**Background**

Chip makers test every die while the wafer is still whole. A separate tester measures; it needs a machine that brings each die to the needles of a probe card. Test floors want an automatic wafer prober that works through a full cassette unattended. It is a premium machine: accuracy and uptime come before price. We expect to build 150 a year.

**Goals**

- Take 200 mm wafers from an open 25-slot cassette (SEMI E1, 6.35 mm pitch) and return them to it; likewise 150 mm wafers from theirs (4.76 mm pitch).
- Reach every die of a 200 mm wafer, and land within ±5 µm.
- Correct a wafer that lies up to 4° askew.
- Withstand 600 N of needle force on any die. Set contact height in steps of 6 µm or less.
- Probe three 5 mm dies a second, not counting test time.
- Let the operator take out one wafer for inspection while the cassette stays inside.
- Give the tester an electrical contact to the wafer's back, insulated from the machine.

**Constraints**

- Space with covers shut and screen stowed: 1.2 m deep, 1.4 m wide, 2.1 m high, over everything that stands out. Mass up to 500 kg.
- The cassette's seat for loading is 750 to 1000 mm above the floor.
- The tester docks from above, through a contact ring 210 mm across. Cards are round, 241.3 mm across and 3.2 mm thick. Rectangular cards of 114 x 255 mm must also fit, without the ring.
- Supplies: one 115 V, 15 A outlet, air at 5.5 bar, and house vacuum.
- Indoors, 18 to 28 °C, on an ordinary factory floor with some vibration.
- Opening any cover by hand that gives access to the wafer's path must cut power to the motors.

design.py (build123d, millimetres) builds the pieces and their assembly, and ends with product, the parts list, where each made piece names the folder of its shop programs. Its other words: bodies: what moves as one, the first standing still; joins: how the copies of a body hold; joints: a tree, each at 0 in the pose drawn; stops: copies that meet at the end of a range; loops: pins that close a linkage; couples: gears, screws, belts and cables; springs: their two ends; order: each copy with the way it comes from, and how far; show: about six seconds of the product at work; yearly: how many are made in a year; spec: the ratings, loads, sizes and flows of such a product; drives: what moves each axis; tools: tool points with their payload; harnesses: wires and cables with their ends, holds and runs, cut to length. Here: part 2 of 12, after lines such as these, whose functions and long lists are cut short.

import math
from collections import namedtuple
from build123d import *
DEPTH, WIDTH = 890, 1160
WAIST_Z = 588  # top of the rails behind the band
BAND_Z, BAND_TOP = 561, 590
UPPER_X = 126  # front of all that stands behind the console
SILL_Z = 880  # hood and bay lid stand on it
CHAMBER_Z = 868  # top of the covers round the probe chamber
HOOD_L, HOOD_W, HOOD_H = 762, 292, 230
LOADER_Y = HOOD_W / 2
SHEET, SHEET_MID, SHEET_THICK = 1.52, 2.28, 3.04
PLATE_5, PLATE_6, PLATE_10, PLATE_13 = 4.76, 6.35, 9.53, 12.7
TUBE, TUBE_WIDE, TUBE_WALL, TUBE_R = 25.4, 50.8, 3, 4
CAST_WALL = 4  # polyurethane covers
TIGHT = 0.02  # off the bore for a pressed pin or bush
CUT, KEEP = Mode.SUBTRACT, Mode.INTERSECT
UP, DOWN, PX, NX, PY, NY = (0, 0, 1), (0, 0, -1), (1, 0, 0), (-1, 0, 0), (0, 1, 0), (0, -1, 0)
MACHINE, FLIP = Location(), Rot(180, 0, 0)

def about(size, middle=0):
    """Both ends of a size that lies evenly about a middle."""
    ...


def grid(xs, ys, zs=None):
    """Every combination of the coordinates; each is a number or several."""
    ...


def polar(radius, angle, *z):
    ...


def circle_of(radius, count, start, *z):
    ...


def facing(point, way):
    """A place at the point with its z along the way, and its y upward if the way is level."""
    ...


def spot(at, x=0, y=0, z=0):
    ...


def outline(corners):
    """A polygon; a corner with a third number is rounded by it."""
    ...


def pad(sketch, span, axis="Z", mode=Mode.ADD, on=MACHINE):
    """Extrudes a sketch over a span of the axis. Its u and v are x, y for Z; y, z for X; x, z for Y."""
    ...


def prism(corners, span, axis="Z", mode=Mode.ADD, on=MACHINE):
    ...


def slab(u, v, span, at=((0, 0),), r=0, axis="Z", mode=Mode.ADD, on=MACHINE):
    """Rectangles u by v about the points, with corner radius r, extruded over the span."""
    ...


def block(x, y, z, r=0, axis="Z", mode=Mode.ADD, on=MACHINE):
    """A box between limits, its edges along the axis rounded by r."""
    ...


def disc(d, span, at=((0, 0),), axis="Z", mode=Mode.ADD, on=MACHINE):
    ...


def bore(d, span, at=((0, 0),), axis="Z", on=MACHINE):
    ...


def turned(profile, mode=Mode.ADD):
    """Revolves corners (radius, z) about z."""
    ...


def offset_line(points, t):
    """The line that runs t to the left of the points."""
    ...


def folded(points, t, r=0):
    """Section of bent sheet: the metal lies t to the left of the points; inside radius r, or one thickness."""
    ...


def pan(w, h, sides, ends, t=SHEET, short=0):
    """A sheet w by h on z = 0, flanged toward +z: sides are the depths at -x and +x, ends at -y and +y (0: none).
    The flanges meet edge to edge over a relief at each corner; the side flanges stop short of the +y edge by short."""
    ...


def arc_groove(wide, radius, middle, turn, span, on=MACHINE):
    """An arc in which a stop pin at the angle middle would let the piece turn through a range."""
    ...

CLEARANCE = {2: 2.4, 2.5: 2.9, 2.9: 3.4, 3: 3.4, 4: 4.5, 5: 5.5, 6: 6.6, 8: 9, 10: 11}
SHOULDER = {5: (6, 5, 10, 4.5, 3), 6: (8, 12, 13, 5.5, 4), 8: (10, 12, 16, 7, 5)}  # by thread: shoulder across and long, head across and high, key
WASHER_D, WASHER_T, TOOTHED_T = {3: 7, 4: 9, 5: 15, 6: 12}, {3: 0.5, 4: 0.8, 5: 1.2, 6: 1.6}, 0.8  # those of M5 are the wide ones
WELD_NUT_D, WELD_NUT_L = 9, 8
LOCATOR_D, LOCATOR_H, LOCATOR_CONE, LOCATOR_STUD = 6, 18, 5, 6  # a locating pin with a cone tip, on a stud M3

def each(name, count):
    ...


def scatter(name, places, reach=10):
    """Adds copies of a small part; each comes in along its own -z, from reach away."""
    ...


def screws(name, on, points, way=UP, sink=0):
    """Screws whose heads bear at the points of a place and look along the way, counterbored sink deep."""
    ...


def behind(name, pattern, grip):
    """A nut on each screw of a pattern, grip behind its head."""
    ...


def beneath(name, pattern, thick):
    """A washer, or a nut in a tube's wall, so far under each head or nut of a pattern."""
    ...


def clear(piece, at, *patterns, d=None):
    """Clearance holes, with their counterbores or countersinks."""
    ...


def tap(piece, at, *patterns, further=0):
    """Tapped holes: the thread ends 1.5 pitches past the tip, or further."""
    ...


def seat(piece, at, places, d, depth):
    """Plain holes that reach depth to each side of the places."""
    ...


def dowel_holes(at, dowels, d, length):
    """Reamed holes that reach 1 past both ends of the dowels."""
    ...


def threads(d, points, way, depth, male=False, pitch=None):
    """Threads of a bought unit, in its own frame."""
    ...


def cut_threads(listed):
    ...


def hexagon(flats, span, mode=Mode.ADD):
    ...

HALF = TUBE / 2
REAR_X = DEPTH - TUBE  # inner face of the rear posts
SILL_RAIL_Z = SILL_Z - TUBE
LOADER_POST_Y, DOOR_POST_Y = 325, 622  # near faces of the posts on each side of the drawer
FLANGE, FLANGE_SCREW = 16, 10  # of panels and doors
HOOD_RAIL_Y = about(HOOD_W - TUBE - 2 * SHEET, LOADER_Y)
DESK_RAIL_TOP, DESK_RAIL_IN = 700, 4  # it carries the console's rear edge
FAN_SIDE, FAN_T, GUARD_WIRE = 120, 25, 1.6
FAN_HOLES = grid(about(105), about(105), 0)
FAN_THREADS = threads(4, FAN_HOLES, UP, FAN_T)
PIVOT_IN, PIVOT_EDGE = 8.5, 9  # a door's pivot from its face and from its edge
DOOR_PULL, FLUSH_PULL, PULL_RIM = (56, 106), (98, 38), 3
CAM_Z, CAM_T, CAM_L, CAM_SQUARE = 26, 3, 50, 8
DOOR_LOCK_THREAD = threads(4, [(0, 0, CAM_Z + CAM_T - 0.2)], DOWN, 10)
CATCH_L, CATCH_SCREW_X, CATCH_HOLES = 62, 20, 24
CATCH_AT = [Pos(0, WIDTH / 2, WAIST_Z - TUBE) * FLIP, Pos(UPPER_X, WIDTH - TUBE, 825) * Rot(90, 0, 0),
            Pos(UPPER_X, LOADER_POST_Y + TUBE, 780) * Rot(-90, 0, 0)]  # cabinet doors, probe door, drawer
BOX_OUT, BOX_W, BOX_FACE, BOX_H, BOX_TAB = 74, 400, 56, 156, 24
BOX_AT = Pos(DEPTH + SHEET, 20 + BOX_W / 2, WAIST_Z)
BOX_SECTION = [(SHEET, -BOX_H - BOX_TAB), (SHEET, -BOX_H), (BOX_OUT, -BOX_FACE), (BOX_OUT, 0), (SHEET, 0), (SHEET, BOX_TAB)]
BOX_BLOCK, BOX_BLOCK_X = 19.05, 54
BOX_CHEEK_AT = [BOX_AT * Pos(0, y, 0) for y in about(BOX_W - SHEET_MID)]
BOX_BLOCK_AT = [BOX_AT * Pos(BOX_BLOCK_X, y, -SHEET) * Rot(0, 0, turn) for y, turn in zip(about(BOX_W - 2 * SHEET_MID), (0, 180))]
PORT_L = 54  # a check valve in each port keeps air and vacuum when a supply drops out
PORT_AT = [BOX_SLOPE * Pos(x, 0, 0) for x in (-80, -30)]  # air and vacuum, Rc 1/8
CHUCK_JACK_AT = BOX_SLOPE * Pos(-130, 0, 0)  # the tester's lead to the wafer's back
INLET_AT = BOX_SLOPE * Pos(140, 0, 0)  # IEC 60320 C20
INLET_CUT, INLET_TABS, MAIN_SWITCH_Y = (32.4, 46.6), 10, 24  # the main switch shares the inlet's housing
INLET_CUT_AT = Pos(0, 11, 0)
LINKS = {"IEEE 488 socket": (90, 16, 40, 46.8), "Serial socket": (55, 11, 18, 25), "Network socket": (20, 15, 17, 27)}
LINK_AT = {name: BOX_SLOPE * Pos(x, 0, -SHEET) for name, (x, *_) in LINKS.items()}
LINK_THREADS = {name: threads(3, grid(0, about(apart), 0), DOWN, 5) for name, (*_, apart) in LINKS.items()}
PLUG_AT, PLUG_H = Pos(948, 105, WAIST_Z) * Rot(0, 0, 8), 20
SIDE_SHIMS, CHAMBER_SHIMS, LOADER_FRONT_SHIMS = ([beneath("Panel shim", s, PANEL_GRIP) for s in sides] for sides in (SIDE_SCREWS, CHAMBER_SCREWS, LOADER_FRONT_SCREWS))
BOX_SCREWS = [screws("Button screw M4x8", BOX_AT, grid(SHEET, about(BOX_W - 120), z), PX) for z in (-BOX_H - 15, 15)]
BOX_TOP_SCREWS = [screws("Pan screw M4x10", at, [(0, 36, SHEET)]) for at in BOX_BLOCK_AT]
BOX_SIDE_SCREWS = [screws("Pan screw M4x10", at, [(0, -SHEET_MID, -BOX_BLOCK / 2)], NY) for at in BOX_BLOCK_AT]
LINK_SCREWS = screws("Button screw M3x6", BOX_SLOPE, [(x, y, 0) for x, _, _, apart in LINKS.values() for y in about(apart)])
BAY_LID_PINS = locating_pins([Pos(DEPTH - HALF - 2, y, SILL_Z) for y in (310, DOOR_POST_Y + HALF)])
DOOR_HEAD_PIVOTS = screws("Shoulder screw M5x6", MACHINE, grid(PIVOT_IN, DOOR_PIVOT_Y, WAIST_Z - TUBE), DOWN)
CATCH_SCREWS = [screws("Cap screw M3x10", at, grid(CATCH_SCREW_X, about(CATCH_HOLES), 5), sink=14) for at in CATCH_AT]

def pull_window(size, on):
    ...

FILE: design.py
def make_door_lock():
    with BuildPart() as p:
        turned([(0, 4), (8.5, 4), (8.5, 6.95), (7, 6.95), (7, CAM_Z - 2.95), (8.5, CAM_Z - 2.95), (8.5, CAM_Z), (0, CAM_Z)])
        slab(CAM_SQUARE, CAM_SQUARE, (CAM_Z, CAM_Z + CAM_T - 0.2), r=2)
        slab(2, 8, (4, 14), mode=CUT)  # keyway
        cut_threads(DOOR_LOCK_THREAD)
    return p.part


def make_lock_cam():
    with BuildPart() as p:
        block(about(19), (-11, CAM_L), (CAM_Z, CAM_Z + CAM_T), r=6)
        slab(CAM_SQUARE, CAM_SQUARE, (CAM_Z, CAM_Z + CAM_T), r=2, mode=CUT)
    return p.part


def make_magnet_catch():
    with BuildPart() as p:
        block((FLANGE + 0.5, TUBE), about(CATCH_L), (0, 18))
        block((SHEET, FLANGE + 0.5), about(CATCH_L), (7, 18))
        block((0, FLANGE + 0.5), about(10), (0, 18), mode=CUT)
        clear(p, CATCH_AT[0], CATCH_SCREWS[0])
    return p.part


def make_stop_switch():
    with BuildPart() as p:
        turned([(0, -45), (10, -45), (10, -14), (11, -14), (11, 0), (36, 0), (36, 1.5), (15, 1.5), (15, 12), (5.05, 12), (5.05, -4), (0, -4)])
    return p.part


def make_stop_button():
    with BuildPart() as p:
        turned([(0, 0), (5, 0), (5, 16), (20, 16), (20, 25, 4), (0, 27)])
    return p.part


def make_rear_box():
    with BuildPart() as p:
        prism(folded(BOX_SECTION, SHEET), about(BOX_W), "Y")
        slab(*INLET_CUT, (-3, 1), r=1, mode=CUT, on=BOX_AT.inverse() * INLET_AT * INLET_CUT_AT)
        seat(p, BOX_AT, PORT_AT, 16.5, 3)
        seat(p, BOX_AT, [CHUCK_JACK_AT], 10.3, 3)
        for name, (_, wide, long, _) in LINKS.items():
            slab(wide, long, (-1, 3), r=1, mode=CUT, on=BOX_AT.inverse() * LINK_AT[name])
        clear(p, BOX_AT, *BOX_SCREWS, *BOX_TOP_SCREWS, LINK_SCREWS, EARTH_STUDS["rear box"])
    return p.part


def make_box_cheek():
    with BuildPart() as p:
        _, toe, knee, corner, _, _ = offset_line(BOX_SECTION, SHEET + 0.2)
        prism([(0.3, toe[1] + 1), (*knee, 2), (*corner, 2), (0.3, corner[1])], about(SHEET_MID), "Y")
        clear(p, BOX_CHEEK_AT[0], BOX_SIDE_SCREWS[0])
    return p.part


def make_box_block():
    with BuildPart() as p:
        block(about(BOX_BLOCK), (0, BOX_W - 2 * SHEET_MID), (-BOX_BLOCK, 0))  # from cheek to cheek under the box's top
        tap(p, BOX_BLOCK_AT[0], *BOX_TOP_SCREWS, *BOX_SIDE_SCREWS)
    return p.part


def make_port():
    with BuildPart() as p:
        hexagon(19, (0, 11))
        disc(16, (-22, 0))
        disc(13, (-PORT_L, -22))
        bore(9.7, (3, 11))  # Rc 1/8
        bore(6, (-PORT_L, 3))
    return p.part


def make_mains_inlet():
    with BuildPart() as p:
        slab(38, 52, (0, 2.5), r=2, on=INLET_CUT_AT)
        slab(INLET_CUT[0] - 0.2, INLET_CUT[1] - 0.2, (-24, 0), r=2, on=INLET_CUT_AT)
        prism([(-11, 2.5), (11, 2.5), (11, 7), (0, 4.5), (-11, 4)], about(14, MAIN_SWITCH_Y), "Y")  # rocker
        for s in (-1, 1):
            edge = s * (INLET_CUT[1] / 2 - 0.1)
            prism([(edge, -SHEET), (edge + s * 0.6, -SHEET), (edge, -6)], about(10), "X", on=INLET_CUT_AT)
        slab(29, 21, (-20, 2.5), r=3, mode=CUT)
        slab(5, 2, (-20, -4), [(-6.5, -4), (6.5, -4), (0, 4)])
        slab(0.8, 6.3, (-32, -24), grid((-INLET_TABS, 0, INLET_TABS), 0))  # DIN 46244 tabs
    return p.part


def make_link_socket(name):
    _, wide, long, apart = LINKS[name]
    with BuildPart() as p:
        slab(wide + 4, apart + 8, (-5, 0), r=2)
        slab(wide - 0.6, long - 0.6, (-22, 7), r=2)
        for span in ((-22, -15), (0, 7)):
            slab(wide - 3, long - 3, span, r=1, mode=CUT)
        slab(2, long - 7, (-21, 6))  # contacts
        cut_threads(LINK_THREADS[name])
    return p.part


def make_mains_plug():
    with BuildPart() as p:
        prism([(-13, -16, 3), (13, -16, 3), (13, 4, 6), (7, 16), (-7, 16), (-13, 4, 6)], (0, PLUG_H))
        disc(12, (16, 28), [(0, PLUG_H / 2)], "Y")
        slab(1.5, 6.4, (-32, -16), grid(about(12.7), 5), axis="Y")  # NEMA 5-15
        disc(4.8, (-35, -16), [(0, 16.9)], "Y")
    return p.part


def make_fan():
    with BuildPart() as p:
        slab(FAN_SIDE, FAN_SIDE, (0, FAN_T), r=6)
        bore(FAN_SIDE - 6, (0, FAN_T))
        disc(42, (0, 3))
        disc(34, (3, 21))
        for k in range(4):
            block((15, 58), about(5), (0, 3), on=Rot(0, 0, 45 + 90 * k))
        cut_threads(FAN_THREADS)
    return p.part


def make_fan_guard():
    eyes = [hole[:2] for hole in FAN_HOLES]
    with BuildPart() as p:
        disc(8, (0, GUARD_WIRE), eyes)
        for turn in (45, 135):
            slab(2 * math.hypot(*eyes[0]), GUARD_WIRE, (0, GUARD_WIRE), on=Rot(0, 0, turn))
        with Locations((0, 0, 1.3 * GUARD_WIRE)):
            for r in range(15, FAN_SIDE // 2, 7):
                Torus(r, GUARD_WIRE / 2)
        bore(CLEARANCE[4], (0, GUARD_WIRE), eyes)
    return p.part


def make_fan_rotor():
    with BuildPart() as p:
        disc(42, (3.5, 23.5))
        for k in range(7):
            prism([(-8, 5), (-6.5, 5), (8, 22), (6.5, 22)], (15, 55), "X", on=Rot(0, 0, k * 360 / 7))
        bore(34.06, (0, 21.03))
    return p.part


# ---------------------------------------------------------------- console, probe door, bay lid

CONSOLE_Z, CONSOLE_SLOPE, CONSOLE_PROUD = 680, 15.5, 2.5
CONSOLE_BACK, CONSOLE_CHEEK = UPPER_X - 0.5, 150
CONSOLE_LIP = 8  # under its rear edge, on the desk rail
CONSOLE_RISE = math.tan(math.radians(CONSOLE_SLOPE))
CONSOLE_TOP = CONSOLE_Z + CONSOLE_BACK * CONSOLE_RISE
CONSOLE_AT = Pos(0, WIDTH / 2, BAND_TOP)
CONSOLE_BOSSES = grid(HALF, (-480, -160, 160, 480))
DESK = Pos(0, 0, CONSOLE_Z) * Rot(0, -CONSOLE_SLOPE, 0)  # x runs up the slope
KEYPAD_W, KEYPAD_L, KEYPAD_T = 88, 424, 1
KEYPAD_AT = DESK * Pos(56, 514, 0)
KEYPAD_TAIL_AT = KEYPAD_AT * Pos(0, 28, 0)
KEYS = grid((-28, 0, 24), (66, 182)) + grid((-15, 2), (-181, -144)) + [(2, -108)]
JOYSTICK_DEEP = 48
JOYSTICK_AT = KEYPAD_AT * Pos(-2, 122, KEYPAD_T)
KNOB_AT = [KEYPAD_AT * Pos(-2, y, KEYPAD_T) for y in (-73, -8)]
EARTH_JACK_AT = DESK * Pos(97, 77, 0)
INSERT_L = 9

PROBE_DOOR_Y = (DOOR_POST_Y + TUBE + 2.3, WIDTH - TUBE - 2.3)
PROBE_PIVOT_Z = CONSOLE_TOP + PIVOT_IN  # open, the door lies on the console's edge, over the desk rail
PROBE_DOOR_Z = (PROBE_PIVOT_Z - PIVOT_EDGE, CHAMBER_Z)
PROBE_DOOR_AT = facing((UPPER_X, sum(PROBE_DOOR_Y) / 2, sum(PROBE_DOOR_Z) / 2), PX)
DRAWER_Y, DRAWER_Z = (LOADER_POST_Y + TUBE + 1.5, DOOR_POST_Y - 1.5), (717, 876)
FLUSH_PULL_AT = [facing((UPPER_X, y, 797), PX) for y in (904, sum(DRAWER_Y) / 2)]

BAY_LID_X, BAY_LID_Y, BAY_LID_H = (UPPER_X + 4, DEPTH - 4), (HOOD_W + 2, DOOR_POST_Y + TUBE), 13
TONGUE_X, TONGUE_Y = (182, 803), 602  # where the top plate reaches into the bay lid
TONGUE_GAP, TONGUE_SWING = 3, 10  # round it, and behind it, where it swings up
BAY_LID_AT = Pos(sum(BAY_LID_X) / 2, sum(BAY_LID_Y) / 2, SILL_Z + BAY_LID_H) * FLIP
LID_BAR, LID_BAR_L = 11.112, BAY_LID_X[1] - BAY_LID_X[0] - 8  # stiffens the edge beside the top plate
LID_BAR_AT = Pos(sum(BAY_LID_X) / 2, TONGUE_Y - 11, SILL_Z + BAY_LID_H - SHEET - LID_BAR / 2)
LID_GRIP_AT, LID_GRIP_R = Pos(152, 503, SILL_Z + BAY_LID_H), 2
SILL_PLATE_W, SILL_PLATE_Y = 36, (394, TONGUE_Y - 4)  # it widens the rear sill beside the bay lid's switch
SILL_PLATE_AT = Pos(REAR_X, 0, SILL_Z - TUBE_R)
SILL_PLATE_SCREWS = screws("Button screw M4x8", SILL_PLATE_AT, grid(-SHEET_THICK, about(160, sum(SILL_PLATE_Y) / 2), -14), NX)
EARTH_SPRING_AT, EARTH_SPRING_W, EARTH_SPRING_T = SILL_PLATE_AT * Pos(-SILL_PLATE_W, 506, 0), 36, 0.2

CONSOLE_SCREWS = screws("Cap screw M5x10", CONSOLE_AT, [(*b, WAIST_Z - BAND_TOP - TUBE_WALL) for b in CONSOLE_BOSSES], DOWN, TUBE)
CONSOLE_INSERTS = scatter("Insert M5", [at * Pos(0, 0, -TUBE_WALL) for at in CONSOLE_SCREWS.places])
UNDER_DESK = Pos(0, 0, -CAST_WALL) * FLIP
JOYSTICK_NUT = scatter("Ring nut M22", [JOYSTICK_AT * Pos(0, 0, -KEYPAD_T - TOOTHED_T) * UNDER_DESK], 35)
CONSOLE_NUTS = scatter("Flange nut M10", [*(at * Pos(0, 0, -KEYPAD_T) * UNDER_DESK for at in KNOB_AT), EARTH_JACK_AT * UNDER_DESK], 15)
JOYSTICK_WASHER = beneath("Toothed washer M22", JOYSTICK_NUT, TOOTHED_T)
PROBE_PIVOTS = [screws("Shoulder screw M5x6", MACHINE, [(UPPER_X + PIVOT_IN, y, PROBE_PIVOT_Z)], way) for y, way in ((DOOR_POST_Y + TUBE, PY), (WIDTH - TUBE, NY))]
PIVOT_NUTS = [beneath("Weld nut M5", s, 0)._replace(length=WELD_NUT_L) for s in (DOOR_HEAD_PIVOTS, *PROBE_PIVOTS)]
LID_GRIP_SCREWS = screws("Button screw M4x8", LID_GRIP_AT, grid(3, about(70), -SHEET), DOWN)


def console_casting():
    """The shell, before its holes are drilled."""
    def height(x):
        return CONSOLE_Z - BAND_TOP + x * CONSOLE_RISE

    front, wide = -CONSOLE_PROUD, WIDTH + 2 * CONSOLE_PROUD
    inner, drop = front + CAST_WALL, CAST_WALL / math.cos(math.radians(CONSOLE_SLOPE))
    with BuildPart() as p:
        prism([(front, 0), (CONSOLE_CHEEK, 0), (CONSOLE_CHEEK, height(CONSOLE_BACK)), (CONSOLE_BACK, height(CONSOLE_BACK)), (front, height(front), 3)], about(wide), "Y")
        block((front, 200), about(wide), (0, 200), r=7, mode=KEEP)
        prism([(inner, 0), (CONSOLE_BACK, 0), (CONSOLE_BACK, height(CONSOLE_BACK) - drop), (inner, height(inner) - drop)], about(wide - 2 * CAST_WALL), "Y", CUT)
        block((CONSOLE_BACK, 200), about(WIDTH + 0.2), (0, 200), mode=CUT)
        block((CONSOLE_BACK - CONSOLE_LIP, CONSOLE_BACK), about(wide - 2 * CAST_WALL), (DESK_RAIL_TOP - BAND_TOP, height(CONSOLE_BACK - CONSOLE_LIP) - 1))
        for x, y in CONSOLE_BOSSES:
            prism([(inner, WAIST_Z - BAND_TOP), (x + 8, WAIST_Z - BAND_TOP), (x + 8, height(x + 8) - 2), (inner, height(inner) - 2)], about(16, y), "Y")
        slab(12, 20, (0, 200), [tuple(spot(CONSOLE_AT.inverse() * KEYPAD_TAIL_AT)[:2])], r=2, mode=CUT)
    return p.part


def make_console():
    with BuildPart() as p:
        add(console_casting())
        seat(p, CONSOLE_AT, CONSOLE_INSERTS.places, 6, INSERT_L + 1)
        seat(p, CONSOLE_AT, [JOYSTICK_AT], 22.5, 8)
        seat(p, CONSOLE_AT, [*KNOB_AT, EARTH_JACK_AT], 10.3, 8)
    return p.part


def make_keypad():
    with BuildPart() as p:
        slab(KEYPAD_W, KEYPAD_L, (0, KEYPAD_T), r=5)
        seat(p, KEYPAD_AT, [JOYSTICK_AT], 22.3, 3)
        seat(p, KEYPAD_AT, KNOB_AT, 10.3, 3)
    return p.part


def make_key():
    with BuildPart() as p:
        slab(14, 22, (0, 2.5), r=2)
        chamfer(p.edges().group_by(Axis.Z)[-1], 0.8)
    return p.part

def make_joystick_base():
    with BuildPart() as p:
        turned([(0, -JOYSTICK_DEEP), (10, -JOYSTICK_DEEP), (10, -16), (11, -16), (11, 0), (15.5, 0), (15.5, 2), (10, 10), (8.5, 10), (2, 0), (0, 0)])
        Sphere(6.05, mode=CUT)
    return p.part


def make_joystick():
    with BuildPart() as p:
        turned([(0, 0), (2.5, 0), (2.5, 13), (6, 17), (10.5, 58, 40), (9.5, 72, 3), (4, 73), (4, 76), (0, 76)])
        Sphere(6)
    return p.part


def make_lamp_control():
    with BuildPart() as p:
        turned([(0, -16), (5, -16), (5, 0), (9, 0), (9, 1.5), (3.03, 1.5), (3.03, -10), (0, -10)])
    return p.part


def make_lamp_knob():
    with BuildPart() as p:
        turned([(0, -9.95), (3, -9.95), (3, 1.55), (9, 1.55), (8, 16, 1.5), (0, 16)])
    return p.part


def make_jack():
    with BuildPart() as p:
        hexagon(14, (0, 4))
        disc(10, (-16, 11))
        bore(4, (-10, 11))  # for a 4 mm plug
    return p.part


def make_chuck_jack():
    """BNC, IEC 61169-8; its shell is insulated from the box and takes the tester's guard."""
    with BuildPart() as p:
        hexagon(14, (0, 4))
        disc(10, (-16, 0))
        disc(9.6, (4, 16))
        disc(2, about(11.2), [(0, 12)], "X")
        bore(8.3, (8, 16))
        disc(4.7, (8, 13))
        bore(1.4, (8, 13))
    return p.part


def make_probe_door():
    with BuildPart() as p:
        pan(PROBE_DOOR_Y[1] - PROBE_DOOR_Y[0], PROBE_DOOR_Z[1] - PROBE_DOOR_Z[0], (FLANGE, FLANGE), (FLANGE, FLANGE))
        pull_window(FLUSH_PULL, PROBE_DOOR_AT.inverse() * FLUSH_PULL_AT[0])
        clear(p, PROBE_DOOR_AT, *PROBE_PIVOTS)
    return p.part


def make_bay_lid():
    with BuildPart() as p:
        pan(BAY_LID_X[1] - BAY_LID_X[0], BAY_LID_Y[1] - BAY_LID_Y[0], (BAY_LID_H, BAY_LID_H), (0, BAY_LID_H))
        block((TONGUE_X[0] - TONGUE_GAP, TONGUE_X[1] + TONGUE_SWING), (TONGUE_Y - TONGUE_GAP, WIDTH), (SILL_Z, SILL_Z + 20), r=4, mode=CUT, on=BAY_LID_AT.inverse())
        hole, slot = (BAY_LID_AT.inverse() * at for at in BAY_LID_PINS.places)
        bore(LOCATOR_D + 2, (0, LOCATOR_H), on=hole)
        slab(LOCATOR_D + 2, LOCATOR_D + 5, (0, LOCATOR_H), r=3, mode=CUT, on=slot)
        clear(p, BAY_LID_AT, LID_GRIP_SCREWS)
    return p.part


def make_lid_stiffener():
    with BuildPart() as p:
        slab(LID_BAR, LID_BAR, about(LID_BAR_L), axis="X")
    return p.part


def make_sill_plate():
    with BuildPart() as p:
        prism(folded([(0, -21), (0, 0), (-SILL_PLATE_W, 0)], SHEET_THICK), SILL_PLATE_Y, "Y")
        clear(p, SILL_PLATE_AT, SILL_PLATE_SCREWS)
    return p.part


def make_earth_spring():
    """Its two waves press on the bay lid from below."""
    crown = SILL_Z + BAY_LID_H - SHEET - EARTH_SPRING_AT.position.Z
    waves = [(x - back, z) for back in (0, 26) for x, z in ((-2, 0), (-6, crown), (-15, crown), (-19, 0))]
    with BuildPart() as p:
        prism(folded([(10, 0), *waves], -EARTH_SPRING_T, 3), about(EARTH_SPRING_W), "Y")
    return p.part


def make_lid_grip():
    with BuildPart() as p:
        slab(19, 98, (0, 18), r=3)
        fillet(p.edges().group_by(Axis.Z)[-1], LID_GRIP_R)
        tap(p, LID_GRIP_AT, LID_GRIP_SCREWS)
    return p.part


# ---------------------------------------------------------------- loader hood and lid

HOOD_AT = Pos(UPPER_X, LOADER_Y, SILL_Z)
HOOD_TOP, HOOD_R = SILL_Z + HOOD_H, 10
LID_LIP, LID_L, LID_GAP = 50, 288, 2.5
LID_SEAM = [(-10, LID_LIP), (22, LID_LIP, 40), (LID_L, 208, 20), (LID_L, HOOD_H + 10), (-10, HOOD_H + 10)]
TRIM_W, TRIM_T = 7, 1  # the channel on the hood's edge, on which the lid shuts
LID_SWING = 124
HOOD_BOSSES = ((74, 40), (694, HOOD_H - 3))  # x and height
COVER_W, COVER_H = 162, 213
COVER_AT = facing((503, 0, SILL_Z + COVER_H / 2), NY)
COVER_SCREW_Z = (-69, 55)
FILLER_X, FILLER_W = 436, 32  # seam of the blank for a side port
HANDLE_D, HANDLE_SPAN, HANDLE_OUT, HANDLE_R = 9.525, 140, 44, 20
HANDLE_AT = facing((UPPER_X, LOADER_Y, 988), NX)
HINGE_X, HINGE_RISE, HINGE_NOSE, HINGE_SLANT = 416, 28, 13, 20
HINGE_Y, FRICTION_T = 127, 2.28  # outer face of the moving leaves, from the hood's middle
HINGE = Pos(HINGE_X, LOADER_Y, HOOD_TOP + HINGE_RISE)
MOVING_LEAF_AT = [HINGE * Pos(0, s * (HINGE_Y - PLATE_6 / 2), 0) for s in (-1, 1)]
FIXED_LEAF_AT = [HINGE * Pos(0, s * (HINGE_Y + FRICTION_T + PLATE_6 / 2), 0) for s in (-1, 1)]
LEAF_BACK = 9  # the moving leaf's slanted edge, from the pivot
LID_STOP_AT = [at * Rot(0, -HINGE_SLANT, 0) * Pos(-40, 0, LEAF_BACK) * Rot(0, 0, turn) for at, turn in zip(MOVING_LEAF_AT, (180, 0))]
FIXED_LEAF_HOLES, MOVING_LEAF_HOLES = (18, 50), (-16, -40)  # from the pivot
BACKING_Z = -HINGE_RISE - CAST_WALL - SHEET  # a strip under each leaf spreads its screws' load over the casting
BACKING_AT = [at * Pos(holes[0], 0, BACKING_Z) * Rot(0, 0, turn)
              for places, holes, turn in ((FIXED_LEAF_AT, FIXED_LEAF_HOLES, 0), (MOVING_LEAF_AT, MOVING_LEAF_HOLES, 180)) for at in places]
FIXED_BACKINGS, MOVING_BACKINGS = each("Hinge backing", 4)[:2], each("Hinge backing", 4)[2:]
LID_MAGNET_AT, LID_SWITCH_AT = (HOOD_AT * Pos(x, 0, HOOD_H - CAST_WALL) * FLIP for x in (LID_L, LID_L + TRIM_W))
SHOULDER_X, SHOULDER_Y = 668, 88  # axis of the monitor arm's post
POST_HOLE, GROMMET_HOLE = 24, 20  # for the arm's cables, in the hood and in the support
SUPPORT_AT = Pos(SHOULDER_X, LOADER_Y, HOOD_TOP - CAST_WALL)
SUPPORT_PLAY = 1  # to each hood rail, made up by washers
SUPPORT_W, SUPPORT_R = HOOD_RAIL_Y[1] - HOOD_RAIL_Y[0] - TUBE - 2 * SUPPORT_PLAY, 8

HOOD_SCREWS = screws("Cap screw M5x10", MACHINE, grid([UPPER_X + x for x, _ in HOOD_BOSSES], HOOD_RAIL_Y, SILL_Z - TUBE_WALL), DOWN, TUBE)
HOOD_INSERTS = scatter("Insert M5", [at * Pos(0, 0, -TUBE_WALL) for at in HOOD_SCREWS.places])
COVER_SCREWS = [screws(name, COVER_AT, grid(x, COVER_SCREW_Z, SHEET)) for name, x in zip(("Pan screw M4x10", "Button screw M3x10"), about(COVER_W - 20))]
COVER_NUTS = [behind(f"Bonding nut M{s.d:g}", s, SHEET + CAST_WALL) for s in COVER_SCREWS]
BONDING_NUT_D = 15
HANDLE_SCREWS = screws("Sems screw M5x12", HANDLE_AT, grid(about(HANDLE_SPAN), 0, -CAST_WALL - WASHER_T[5]), DOWN)
FIXED_LEAF_SCREWS = [screws("Cap screw M3x12", at, grid(FIXED_LEAF_HOLES, 0, BACKING_Z), DOWN) for at in FIXED_LEAF_AT]
MOVING_LEAF_SCREWS = [screws("Cap screw M3x12", at, grid(MOVING_LEAF_HOLES, 0, BACKING_Z), DOWN) for at in MOVING_LEAF_AT]
LID_STOP_SCREWS = [screws("Cap screw M3x10", at, grid(about(24), 0, 5), sink=5) for at in LID_STOP_AT]
HINGE_SCREWS = [screws("Shoulder screw M6x6", HINGE, [(0, s * HINGE_Y, 0)], (0, s, 0)) for s in (-1, 1)]
# A disc spring under the outer washer, 1.55 high when free and 1.09 as fitted, presses each hinge with 640 N: the two hold 4 N m, and the lid's weight gives 2.5 at most.
DISC_SPRING_D, DISC_SPRING_T = 23, 0.8
DISC_SPRING_H = SHOULDER[6][1] - 2 * FRICTION_T - PLATE_6  # what is left of the screw's shoulder
INNER_WASHERS = [scatter("Friction washer", s.places) for s in HINGE_SCREWS]
OUTER_WASHERS = [scatter("Friction washer", [s.places[0] * Pos(0, 0, FRICTION_T + PLATE_6 + DISC_SPRING_H)]) for s in HINGE_SCREWS]
DISC_SPRINGS = [scatter("Disc spring", [s.places[0] * Pos(0, 0, FRICTION_T + PLATE_6)]) for s in HINGE_SCREWS]
SUPPORT_SCREWS = [screws("Cap screw M5x20", MACHINE, grid(about(90, SHOULDER_X), y, SILL_Z - HALF), way)
                  for y, way in zip(about(SUPPORT_W - 2 * PLATE_6, LOADER_Y), (PY, NY))]
SUPPORT_SHIMS = [beneath("Support shim", s, PLATE_6 + SUPPORT_PLAY) for s in SUPPORT_SCREWS]
FRAME_SHIMS = SIDE_SHIMS + CHAMBER_SHIMS + LOADER_FRONT_SHIMS + SUPPORT_SHIMS


def hood_shell(skin=0):
    """The rounded box that hood and lid share, with a skin inside and outside."""
    with BuildPart() as p:
        block((-skin, HOOD_L + skin), about(HOOD_W + 2 * skin), (0, HOOD_H + skin))
        fillet(p.edges().filter_by(lambda e: e.center().Z > 1), HOOD_R + skin)
        offset(amount=-CAST_WALL - 2 * skin, openings=p.faces().sort_by(Axis.Z)[0])
    return p.part


def lid_opening(margin, mode):
    """The lid's side of the seam, and a margin of the hood's."""
    with BuildSketch() as sketch:
        add(outline(LID_SEAM))
        if margin:
            offset(amount=margin)
    pad(sketch.sketch, about(2 * HOOD_W), "Y", mode)


def hood_casting():
    """The hood, before the holes for its inserts are drilled."""
    with BuildPart() as p:
        add(hood_shell())
        lid_opening(TRIM_T, CUT)
        for x, high in HOOD_BOSSES:
            slab(16, 19, (0, high - 3), grid(x, about(HOOD_W - 25)), r=1)
        slab(COVER_W - 44, COVER_H - 40, (-8, 1), r=8, mode=CUT, on=HOOD_AT.inverse() * COVER_AT)
        prism(folded([(FILLER_W - LOADER_Y, HOOD_H), (-LOADER_Y, HOOD_H), (-LOADER_Y, COVER_H)], 0.8, HOOD_R - 0.8), about(1, FILLER_X), "X", CUT)
        seat(p, HOOD_AT, [ARM_BASE_AT], POST_HOLE, 6)
        clear(p, HOOD_AT, *COVER_SCREWS, *FIXED_LEAF_SCREWS, ARM_BASE_SCREWS)
    return p.part


def make_hood():
    with BuildPart() as p:
        add(hood_casting())
        seat(p, HOOD_AT, HOOD_INSERTS.places, 6, INSERT_L + 1)
    return p.part


def make_edge_trim():
    with BuildPart() as p:
        add(hood_shell(TRIM_T))
        lid_opening(TRIM_W, KEEP)
        lid_opening(0, CUT)
        add(hood_casting(), mode=CUT)
    return p.part


def make_loader_lid():
    with BuildPart() as p:
        add(hood_shell())
        prism(LID_SEAM, about(HOOD_W + 2), "Y", KEEP, Pos(-LID_GAP, 0, 0))
        clear(p, HOOD_AT, HANDLE_SCREWS, *MOVING_LEAF_SCREWS)
    return p.part


def make_hood_cover():
    with BuildPart() as p:
        (left, right), (low, high) = about(COVER_W), about(COVER_H)
        prism([(left, low), (right, low), (right, high, 6), (left, high, 6)], (0, SHEET))
        clear(p, COVER_AT, *COVER_SCREWS)
    return p.part


def make_lid_handle():
    left, right = about(HANDLE_SPAN)
    with BuildPart() as p:
        with BuildLine(Plane.XZ):
            FilletPolyline((left, 0), (left, HANDLE_OUT), (right, HANDLE_OUT), (right, 0), radius=HANDLE_R)
        with BuildSketch():
            with Locations((left, 0)):
                Circle(HANDLE_D / 2)
        sweep()
        tap(p, HANDLE_AT, HANDLE_SCREWS)
    return p.part


def make_fixed_leaf():
    with BuildPart() as p:
        prism([(8, -HINGE_RISE), (60, -HINGE_RISE), (60, 1), (48, HINGE_NOSE), (0, HINGE_NOSE), (0, 0), (8, -8)], about(PLATE_6), "Y")
        disc(2 * HINGE_NOSE, about(PLATE_6), axis="Y")
        fillet(p.edges().filter_by(Axis.Y).sort_by_distance((8, 0, -10))[0], 3)
        clear(p, FIXED_LEAF_AT[0], HINGE_SCREWS[0], d=8.03)
        tap(p, FIXED_LEAF_AT[0], FIXED_LEAF_SCREWS[0])
    return p.part


def make_moving_leaf():
    slant = Rot(0, -HINGE_SLANT, 0)
    toe, heel = spot(slant, -62, 0, LEAF_BACK)[::2], spot(slant, 0, 0, LEAF_BACK)[::2]
    with BuildPart() as p:
        prism([toe, (-55, -HINGE_RISE), (-8, -HINGE_RISE), (4, -8), heel], about(PLATE_6), "Y")
        disc(2 * HINGE_NOSE, about(PLATE_6), axis="Y")
        bore(4, about(PLATE_6), [(-49, -21)], "Y")
        tap(p, MOVING_LEAF_AT[0], HINGE_SCREWS[0], MOVING_LEAF_SCREWS[0], LID_STOP_SCREWS[0])
    return p.part


def make_hinge_backing():
    long, short = (abs(b - a) for a, b in (FIXED_LEAF_HOLES, MOVING_LEAF_HOLES))
    with BuildPart() as p:
        with BuildSketch():
            with Locations((long / 2, 0)):
                RectangleRounded(long + 10, 8, 2)
            Circle(CLEARANCE[3] / 2, mode=CUT)
            with Locations(((long + short) / 2, 0)):
                SlotCenterToCenter(long - short, CLEARANCE[3], mode=CUT)  # it fits both leaves
        extrude(amount=SHEET)
    return p.part


def make_lid_stop():
    with BuildPart() as p:
        block(about(44), (-4.5, 11.5), (0, 9.3), r=1)
        clear(p, LID_STOP_AT[0], LID_STOP_SCREWS[0])
    return p.part


def make_disc_spring():
    with BuildPart() as p:
        turned([(4.1, DISC_SPRING_H - DISC_SPRING_T), (DISC_SPRING_D / 2, 0), (DISC_SPRING_D / 2, DISC_SPRING_T), (4.1, DISC_SPRING_H)])
    return p.part


def make_friction_washer():
    with BuildPart() as p:
        disc(2 * HINGE_NOSE, (0, FRICTION_T))
        bore(8.2, (0, FRICTION_T))
    return p.part


def make_arm_support():
    (left, right), foot = about(SUPPORT_W), SILL_RAIL_Z + 1.4 - HOOD_TOP + CAST_WALL
    with BuildPart() as p:
        prism(folded([(right, foot), (right, 0), (left, 0), (left, foot)], PLATE_6, SUPPORT_R), about(120.65), "X")
        seat(p, SUPPORT_AT, [ARM_BASE_AT], GROMMET_HOLE, 12)
        clear(p, SUPPORT_AT, *SUPPORT_SCREWS, ARM_BASE_SCREWS)
    return p.part


def make_post_grommet():
    with BuildPart() as p:
        disc(GROMMET_HOLE, (-PLATE_6, 0))
        for lip in ((0, 1.5), (-PLATE_6 - 1.5, -PLATE_6)):
            disc(POST_HOLE - 0.5, lip)
        bore(16, about(20))
    return p.part


# ---------------------------------------------------------------- monitor arm, keyboard, monitor, signal tower

POST_D, ARM_BASE_T, SPINDLE_D, SPINDLE_BORE, SPINDLE_L = 86, 8, 32, 22, 62
LINK_L, LINK_W, LINK_R = 205, 52, 3
LOWER_LINK_H, LOWER_BEAM_H, UPPER_LINK_H = 85.5, 45, 49
LOWER_HEADING, UPPER_HEADING, TRAY_HEADING = 106, 171, 20
SHOULDER_TURN, ELBOW_TURN, SWIVEL_TURN, MONITOR_TILT = (-90, 30), (-100, 45), (-15, 90), (-5, 15)
PIVOT_D, PIVOT_SPAN, BUSH_FLANGE = 20, 36, 1.5
PIVOT_L = PIVOT_SPAN + 2 * BUSH_FLANGE + 0.1
MOUTH_DROP, MOUTH_H, MOUTH_BACK = 20, 16, 16  # the cables enter the lower link's nose, under the elbow pin
MOUTH_Z = (LOWER_LINK_H - MOUTH_DROP - MOUTH_H, LOWER_LINK_H - MOUTH_DROP)
ELBOW_SEAT_D, ELBOW_BUSH_L, CHANNEL_W = 22, 40, 32
SHOULDER_STOP, ELBOW_STOP, SWIVEL_STOP = (37, 164), (19.5, 99), (19.5, -13)  # radius and angle of the stop pins
STOP_PIN_D, STOP_PIN_IN = 6, 4.5  # how far they stand in their grooves
STOP_GROOVE_W, STOP_GROOVE_H = STOP_PIN_D + 0.2, STOP_PIN_IN + 1
ARM_BASE_AT = Pos(SHOULDER_X, SHOULDER_Y, HOOD_TOP)
LOWER_LINK_AT = ARM_BASE_AT * Pos(0, 0, ARM_BASE_T + BUSH_FLANGE) * Rot(0, 0, LOWER_HEADING)
UPPER_LINK_AT = LOWER_LINK_AT * Pos(LINK_L, 0, LOWER_LINK_H + BUSH_FLANGE) * Rot(0, 0, UPPER_HEADING - LOWER_HEADING)
ELBOW_PIN_AT = LOWER_LINK_AT * Pos(LINK_L, 0, LOWER_LINK_H)
SWIVEL_AT = UPPER_LINK_AT * Pos(LINK_L, 0, UPPER_LINK_H + BUSH_FLANGE) * Rot(0, 0, TRAY_HEADING - UPPER_HEADING)
CLAMP_AT = UPPER_LINK_AT * Pos(LINK_L, 0, UPPER_LINK_H - PIVOT_SPAN / 2) * facing((0, PIVOT_D / 2 - 0.02, 0), PY)

TRAY_W, TRAY_T, TRAY_SKIN, TRAY_RIM, SHELF_L = 396, 26, 8, 6, 200
SWIVEL_H, SWIVEL_U, SWIVEL_V = 19, 150, -36
TRAY_AT = SWIVEL_AT * Pos(-SWIVEL_U, -SWIVEL_V, SWIVEL_H + TRAY_SKIN)  # on top, where the shelf breaks into the slope
DOUBLER_U, DOUBLER_V = (-60, 190), (-92, -8)  # a steel plate under the shelf carries the tray and the monitor to the hub
DOUBLER_Z, HUB_H = -TRAY_SKIN - PLATE_6, SWIVEL_H - PLATE_6
SLOPE_ANGLE, SLOPE_L, SLOPE_T = 28, 180, 22
SLOPE = Rot(-SLOPE_ANGLE, 0, 0)
KEYBOARD_W, KEYBOARD_L, KEYBOARD_V, KEYBOARD_T = 326, 112, 72, 16
KEYBOARD_AT = TRAY_AT * SLOPE * Pos(0, KEYBOARD_V, -KEYBOARD_T)
KEYBOARD_HOLES = grid(about(300), about(90), 0)
TRAY_PLATE_W, TRAY_PLATE_V = TRAY_W - 20, (-62, 96)

TRAY_CABLE_HOLE = (48, -40)
KEYBOARD_LEAD = (30, -44)
COUPLING_AT, COUPLING_L = TRAY_AT * Pos(-92, -46, 0), 66  # in the monitor's supply lead

TILT_RISE, TILT_FOOT, TILT_W, TILT_R = 20, 8, 30, 3
TILT_BLOCK_AT = TRAY_AT * Pos(-2, -19, 0)
TILT = TILT_BLOCK_AT * Pos(0, 0, TILT_RISE)
MONITOR_ARM_AT = [TILT * Pos(x, 0, 0) for x in about(TILT_W + PLATE_10)]
VESA, VESA_V, VESA_RISE, VESA_PLATE = 75, 22, 135, 88  # VESA 75
VESA_AT = TILT * Pos(0, VESA_V, VESA_RISE)
MONITOR_AT = VESA_AT * Pos(0, PLATE_5, 0)
MONITOR_W, MONITOR_H, MONITOR_DROP, MONITOR_Y = 346, 266, -6, (13, 38)
MONITOR_HUMP = ((13.5, 32), (10, 18), (3, 8), (-2, 0))  # rows of the back: y, and how much wider than its crown
SCREEN = (304, 228)
MONITOR_SOCKETS = {kind: facing((x, 8, -72), DOWN) for kind, x in (("D-sub 15", 48), ("barrel", -54))}
VESA_THREADS = threads(4, grid(about(VESA), 0, about(VESA)), PY, 9)

POLE_D, POLE_L, SOCKET_D, SOCKET_H = 22.225, 351, 35, 56
POLE_WALL, SOCKET_BORE, SOCKET_FLOOR = 1.5, 16, 10
SOCKET_AT = TRAY_AT * Pos(152, -160, 0)
POLE_AT = SOCKET_AT * Pos(0, 0, SOCKET_FLOOR)
TOWER_AT = POLE_AT * Pos(0, 0, POLE_L - 20)
TOWER_BASE_H, TOWER_RING_H, TOWER_LENS_H = 50, 21, 40
TOWER_RING_AT = [TOWER_AT * Pos(0, 0, TOWER_BASE_H + k * (TOWER_RING_H + TOWER_LENS_H)) for k in range(4)]
TOWER_THREAD = threads(4, [(0, 33, 10)], NY, 24)

ARM_BASE_SCREWS = screws("Sems screw M6x20", ARM_BASE_AT, circle_of(32, 4, 45, -CAST_WALL - PLATE_6 - WASHER_T[6]), DOWN)
STOP_PINS = [scatter(f"Hardened dowel {STOP_PIN_D}x{long}", [at * Pos(0, 0, STOP_PIN_IN - long)], long) for long, at in (
    (14, LOWER_LINK_AT * Pos(*polar(*SHOULDER_STOP, 0))), (20, UPPER_LINK_AT * Pos(*polar(*ELBOW_STOP, 0))), (14, SWIVEL_AT * Pos(*polar(*SWIVEL_STOP, -BUSH_FLANGE)) * FLIP))]
PIVOT_BUSHES = [scatter("Pivot bush", [SWIVEL_AT * Pos(0, 0, -BUSH_FLANGE - z) * turn], 15) for z, turn in ((0, MACHINE), (PIVOT_SPAN, FLIP))]
PIVOT_CAP_AT = SWIVEL_AT * Pos(0, 0, -PIVOT_L) * FLIP
PIVOT_SCREW = screws("Button screw M6x12", PIVOT_CAP_AT, [(0, 0, SHEET_THICK)])
SWIVEL_SCREWS = screws("Countersunk screw M5x16", SWIVEL_AT, circle_of(19, 4, 45, SWIVEL_H))
DOUBLER_SCREWS = screws("Countersunk screw M5x12", SWIVEL_AT, grid(about(56), about(36), SWIVEL_H + TRAY_SKIN))
KEYBOARD_SCREWS = screws("Button screw M3x6", KEYBOARD_AT * Pos(0, 0, -SHEET), KEYBOARD_HOLES, DOWN)
TRAY_PLATE_SCREWS = screws("Tapping screw 2.9x9.5", KEYBOARD_AT, grid((-170, -85, 0, 85, 170), 84, -SHEET) + grid(about(346), -48, -SHEET), DOWN)
TILT_BLOCK_SCREWS = screws("Sems screw M5x25", TILT_BLOCK_AT, grid(about(16), -2, DOUBLER_Z - WASHER_T[5]), DOWN)
TILT_BOLT = screws("Cap screw M8x60", TILT, [(-TILT_W / 2 - PLATE_10, 0, 0)], NX)
TILT_NUT = behind("Lock nut M8", TILT_BOLT, TILT_W + 2 * PLATE_10)._replace(length=15)
MONITOR_ARM_SCREWS = screws("Countersunk screw M4x12", VESA_AT, grid(about(TILT_W + PLATE_10), PLATE_5, (-24, 12)), PY)
VESA_SCREWS = screws("Cap screw M4x12", VESA_AT, grid(about(VESA), 0, about(VESA)), NY)
SOCKET_NUT = scatter("Ring nut M22", [SOCKET_AT * Pos(0, 0, -TRAY_SKIN - TOOTHED_T) * FLIP], 20)
SOCKET_WASHER = beneath("Toothed washer M22", SOCKET_NUT, TOOTHED_T)
SOCKET_SCREW = screws("Set screw M4x6", SOCKET_AT, [(0, POLE_D / 2 + 6, 34)], PY)
TOWER_SCREW = screws("Set screw M4x6", TOWER_AT, [(0, POLE_D / 2 + 6, 10)], PY)._replace(length=22)


def make_arm_base():
    with BuildPart() as p:
        journal, top = SPINDLE_D / 2 - 0.02, ARM_BASE_T + SPINDLE_L
        turned([(SPINDLE_BORE / 2, 0), (POST_D / 2, 0), (POST_D / 2, ARM_BASE_T), (journal, ARM_BASE_T), (journal, top - 1), (journal - 1, top), (SPINDLE_BORE / 2, top)])
        for angle in (-135, -75):
            bore(4, (POST_D / 2 - 4, POST_D / 2), [(0, ARM_BASE_T / 2)], "X", Rot(0, 0, angle))  # for a pin spanner
        tap(p, ARM_BASE_AT, ARM_BASE_SCREWS)
        seat(p, ARM_BASE_AT, STOP_PINS[0].places, STOP_PIN_D - TIGHT, 12)
    return p.part


def make_lower_link():
    under = LOWER_LINK_H - LOWER_BEAM_H
    with BuildPart() as p:
        with BuildSketch() as plan:
            Circle(POST_D / 2)
            with Locations((LINK_L / 2, 0)):
                SlotCenterToCenter(LINK_L, LINK_W)
            fillet(plan.vertices().filter_by(lambda v: 0 < v.X < POST_D and abs(v.Y) > 1), 10)
        extrude(amount=LOWER_LINK_H)
        fillet(p.edges().group_by(Axis.Z)[-1], LINK_R)
        turned([(POST_D / 2, 0), (LINK_L + LINK_W, 0), (LINK_L + LINK_W, under), (POST_D / 2, under)], CUT)
        bore(SPINDLE_D + 6 - TIGHT, (0, SPINDLE_L + 18))
        bore(16, (12, 70), axis="X", on=Pos(0, 0, 74) * Rot(0, 15, 0))  # from the cable channel to the hollow spindle
        block((52, LINK_L - 28), about(CHANNEL_W), (under, LOWER_LINK_H - 10), r=8, mode=CUT)  # cable channel
        block((LINK_L / 2, LINK_L + CHANNEL_W / 2), about(CHANNEL_W), (under, MOUTH_Z[1]), r=15, mode=CUT)
        block((LINK_L - MOUTH_BACK, LINK_L + LINK_W), about(LINK_W), MOUTH_Z, r=7.5, axis="Y", mode=CUT)
        bore(ELBOW_SEAT_D, (under, LOWER_LINK_H), [(LINK_L, 0)])
        arc_groove(STOP_GROOVE_W, *SHOULDER_STOP, SHOULDER_TURN, (0, STOP_GROOVE_H))
        dowel_holes(LOWER_LINK_AT, STOP_PINS[1], STOP_PIN_D - TIGHT, 20)
    return p.part


def make_upper_link():
    with BuildPart() as p:
        with BuildSketch():
            with Locations((LINK_L / 2, 0)):
                SlotCenterToCenter(LINK_L, LINK_W)
        extrude(amount=UPPER_LINK_H)
        fillet(p.edges().group_by(Axis.Z)[-1], LINK_R)
        bore(PIVOT_D + 4 - TIGHT, (0, ELBOW_BUSH_L + 2))
        block((30, LINK_L - 28), about(CHANNEL_W), (0, UPPER_LINK_H - 12), r=8, mode=CUT)  # cable channel
        bore(PIVOT_D + 4 - TIGHT, (0, UPPER_LINK_H), [(LINK_L, 0)])
        bore(36, (0, UPPER_LINK_H - PIVOT_SPAN), [(LINK_L, 0)])  # room for the cap
        arc_groove(STOP_GROOVE_W, *ELBOW_STOP, ELBOW_TURN, (0, STOP_GROOVE_H))
        arc_groove(STOP_GROOVE_W, *SWIVEL_STOP, [-turn for turn in SWIVEL_TURN[::-1]], (-BUSH_FLANGE - STOP_GROOVE_H, 0), UPPER_LINK_AT.inverse() * SWIVEL_AT)
        bore(6, (0, LINK_W), on=UPPER_LINK_AT.inverse() * CLAMP_AT)  # M6
    return p.part


def make_elbow_pin():
    head, tight, journal, top = ELBOW_SEAT_D / 2 + 1.5, ELBOW_SEAT_D / 2 + 0.03, PIVOT_D / 2 - 0.02, BUSH_FLANGE + ELBOW_BUSH_L
    with BuildPart() as p:
        turned([(0, -MOUTH_DROP - 2), (head, -MOUTH_DROP - 2, 1.5), (head, -MOUTH_DROP), (tight, -MOUTH_DROP), (tight, -2.5), (tight - 0.5, -0.5),
                (journal, -0.5), (journal, top - 2), (journal - 0.5, top), (0, top)])
    return p.part


def make_swivel_hub():
    journal = PIVOT_D / 2 - 0.02
    with BuildPart() as p:
        turned([(0, -PIVOT_L), (journal - 0.5, -PIVOT_L), (journal, 0.5 - PIVOT_L), (journal, 0), (LINK_W / 2, 0), (LINK_W / 2, HUB_H), (0, HUB_H)])
        dowel_holes(SWIVEL_AT, STOP_PINS[2], STOP_PIN_D - TIGHT, 14)
        tap(p, SWIVEL_AT, PIVOT_SCREW)
        tap(p, SWIVEL_AT, SWIVEL_SCREWS, further=3)
    return p.part


def make_pivot_cap():
    with BuildPart() as p:
        disc(32, (0, SHEET_THICK))
        clear(p, PIVOT_CAP_AT, PIVOT_SCREW)
    return p.part


def make_clamp_lever():
    with BuildPart() as p:
        turned([(0, 0), (2.4, 0), (3, 0.6), (3, 20), (6.5, 20), (7, 42, 2), (0, 42)])
        prism([(0, 32), (-46, 42, 2), (-46, 48, 2), (0, 41)], about(8), "X", on=Rot(0, 0, 12))
    return p.part


def tray_casting():
    """The tray, before the slanted pilot holes for its plate."""
    half = TRAY_W / 2
    shelf = [(-half, 0), (-half, -30), (95, -SHELF_L), (half, -SHELF_L), (half, 0)]
    nose, chin = spot(SLOPE, 0, SLOPE_L, 0)[1:], spot(SLOPE, 0, SLOPE_L, -SLOPE_T)[1:]
    crook = chin[0] - (-TRAY_T - chin[1]) / math.tan(math.radians(SLOPE_ANGLE))
    with BuildPart() as p:
        prism([(-SHELF_L, -TRAY_T), (crook, -TRAY_T), chin, nose, (0, 0, 8), (-SHELF_L, 0)], about(TRAY_W), "X")
        prism([(-half, SLOPE_L), (*shelf[1], 25), (*shelf[2], 60), (*shelf[3], 45), (half, SLOPE_L)], (-200, 1), mode=KEEP)
        prism([(-half, -400), (half, -400), (half, SLOPE_L, 24), (-half, SLOPE_L, 24)], about(400), mode=KEEP, on=SLOPE)
        fillet([e for e in p.edges() if e.center().Z > -0.01 and e.center().Y < -3], 4)
        # The wrist rest is a rim round the front, which dips in the middle.
        prism([(5 - half, 136), (half - 5, 136), (half - 5, SLOPE_L - 5, 19), (5 - half, SLOPE_L - 5, 19)], (-1, 10), on=SLOPE)
        block((16 - half, half - 16), (100, SLOPE_L - 17), (0, 11), r=10, mode=CUT, on=SLOPE)
        prism([(130, 0), (136, 0), (150, 10), (150, 11), (130, 11)], about(TRAY_W), "X", CUT, SLOPE)
        bore(1600, (150, SLOPE_L), [(0, 804)], "Y", SLOPE)
        hollow = offset_line(shelf, TRAY_RIM)
        prism([(hollow[0][0], -7), (*hollow[1], 19), (*hollow[2], 54), (*hollow[3], 39), (hollow[4][0], -7)], (-TRAY_T, -TRAY_SKIN), mode=CUT)
        keyboard = TRAY_AT.inverse() * KEYBOARD_AT
        slab(KEYBOARD_W + 1, KEYBOARD_L + 1, (-10, 30), r=6.5, mode=CUT, on=keyboard)
        block(about(TRAY_PLATE_W + 2), (TRAY_PLATE_V[0] - 1, TRAY_PLATE_V[1] + 1), (-12, 0), r=13, mode=CUT, on=keyboard)
        seat(p, TRAY_AT, [SOCKET_AT], 22.3, 10)
        bore(20, (-TRAY_SKIN, 0), [TRAY_CABLE_HOLE])
        clear(p, TRAY_AT, DOUBLER_SCREWS, TILT_BLOCK_SCREWS)
    return p.part


def make_keyboard_tray():
    with BuildPart() as p:
        add(tray_casting())
        seat(p, TRAY_AT, TRAY_PLATE_SCREWS.places, 2.3, 12)
    return p.part


def make_tray_doubler():
    at, through = TRAY_AT * Pos(0, 0, DOUBLER_Z), (0, PLATE_6)
    with BuildPart() as p:
        block(DOUBLER_U, DOUBLER_V, through, r=6)
        bore(26, through, [TRAY_CABLE_HOLE])
        clear(p, at, SWIVEL_SCREWS, TILT_BLOCK_SCREWS)
        tap(p, at, DOUBLER_SCREWS, further=3)
    return p.part


def make_tray_plate():
    with BuildPart() as p:
        block(about(TRAY_PLATE_W), TRAY_PLATE_V, (-SHEET, 0), r=12)
        bore(20, (-SHEET, 0), [KEYBOARD_LEAD])
        clear(p, KEYBOARD_AT, KEYBOARD_SCREWS, TRAY_PLATE_SCREWS)
    return p.part


def make_keyboard():
    pitch, deck = 16.5, KEYBOARD_T - 3
    pad_keys = [-0.3, 1, 1, 1, 1]  # widths in pitches from the operator's left; a negative one is a gap
    rows = [[1] * 6 + [-5.7] + [1] * 3, [1] * 13 + [1.7], [1.5] + [1] * 12 + [1.2], [1.8] + [1] * 11 + [1.9], [2.3] + [1] * 10 + [2.4], [1.4, -1, 1.4, 6.6, 1.5, -1, 1.8]]
    with BuildPart() as p:
        slab(KEYBOARD_W, KEYBOARD_L, (0, deck), r=6)
        with BuildSketch(Plane.XY.offset(deck)):
            for k, row in enumerate(rows):
                u = 9.5 * pitch
                for wide in row + pad_keys:
                    if wide > 0:
                        with Locations((u - wide * pitch / 2, (k - 2.5) * (pitch + 0.5))):
                            Rectangle(wide * pitch - 3, pitch - 3)
                    u -= abs(wide) * pitch
            with Locations(*grid((-13, 35), -42.5)):
                SlotOverall(22, 14)  # pointer buttons
            with Locations((11, -42.5)):
                Circle(8)
        extrude(amount=4.5)
        cut_threads(threads(3, KEYBOARD_HOLES, UP, 6))
    return p.part


def make_tilt_block():
    with BuildPart() as p:
        slab(62, 32, (0, TILT_FOOT), r=3)
        slab(TILT_W, 32, (0, TILT_RISE + 16), r=TILT_R + 1)
        fillet(p.edges().group_by(Axis.Z)[-1], TILT_R)
        bore(11, (-16, -8), [(0, TILT_RISE - 2)], "Y")
        clear(p, TILT_BLOCK_AT, TILT_BOLT, d=8.1)
        tap(p, TILT_BLOCK_AT, TILT_BLOCK_SCREWS)
    return p.part

def make_monitor_arm():
    def heel(angle):
        """Depth of the corner that meets the block's foot at this tilt."""
        a = math.radians(abs(angle))
        return -(TILT_RISE - TILT_FOOT - 13 * math.sin(a)) / math.cos(a)

    low, high = about(VESA_PLATE - 6, VESA_RISE)
    with BuildPart() as p:
        prism([(-13, heel(MONITOR_TILT[1])), (13, heel(MONITOR_TILT[0])), (13, 24), (7, 34, 8), (7, low - 12, 8), (VESA_V, low), (VESA_V, high),
               (VESA_V - 8, high), (-9, VESA_RISE - 4), (-9, 34, 8), (-13, 24)], about(PLATE_10), "X")
        clear(p, MONITOR_ARM_AT[0], TILT_BOLT, d=8.1)
        tap(p, MONITOR_ARM_AT[0], MONITOR_ARM_SCREWS)
    return p.part


def make_monitor_plate():
    with BuildPart() as p:
        slab(VESA_PLATE, VESA_PLATE, (0, PLATE_5), r=3, axis="Y")
        clear(p, VESA_AT, VESA_SCREWS, MONITOR_ARM_SCREWS)
    return p.part
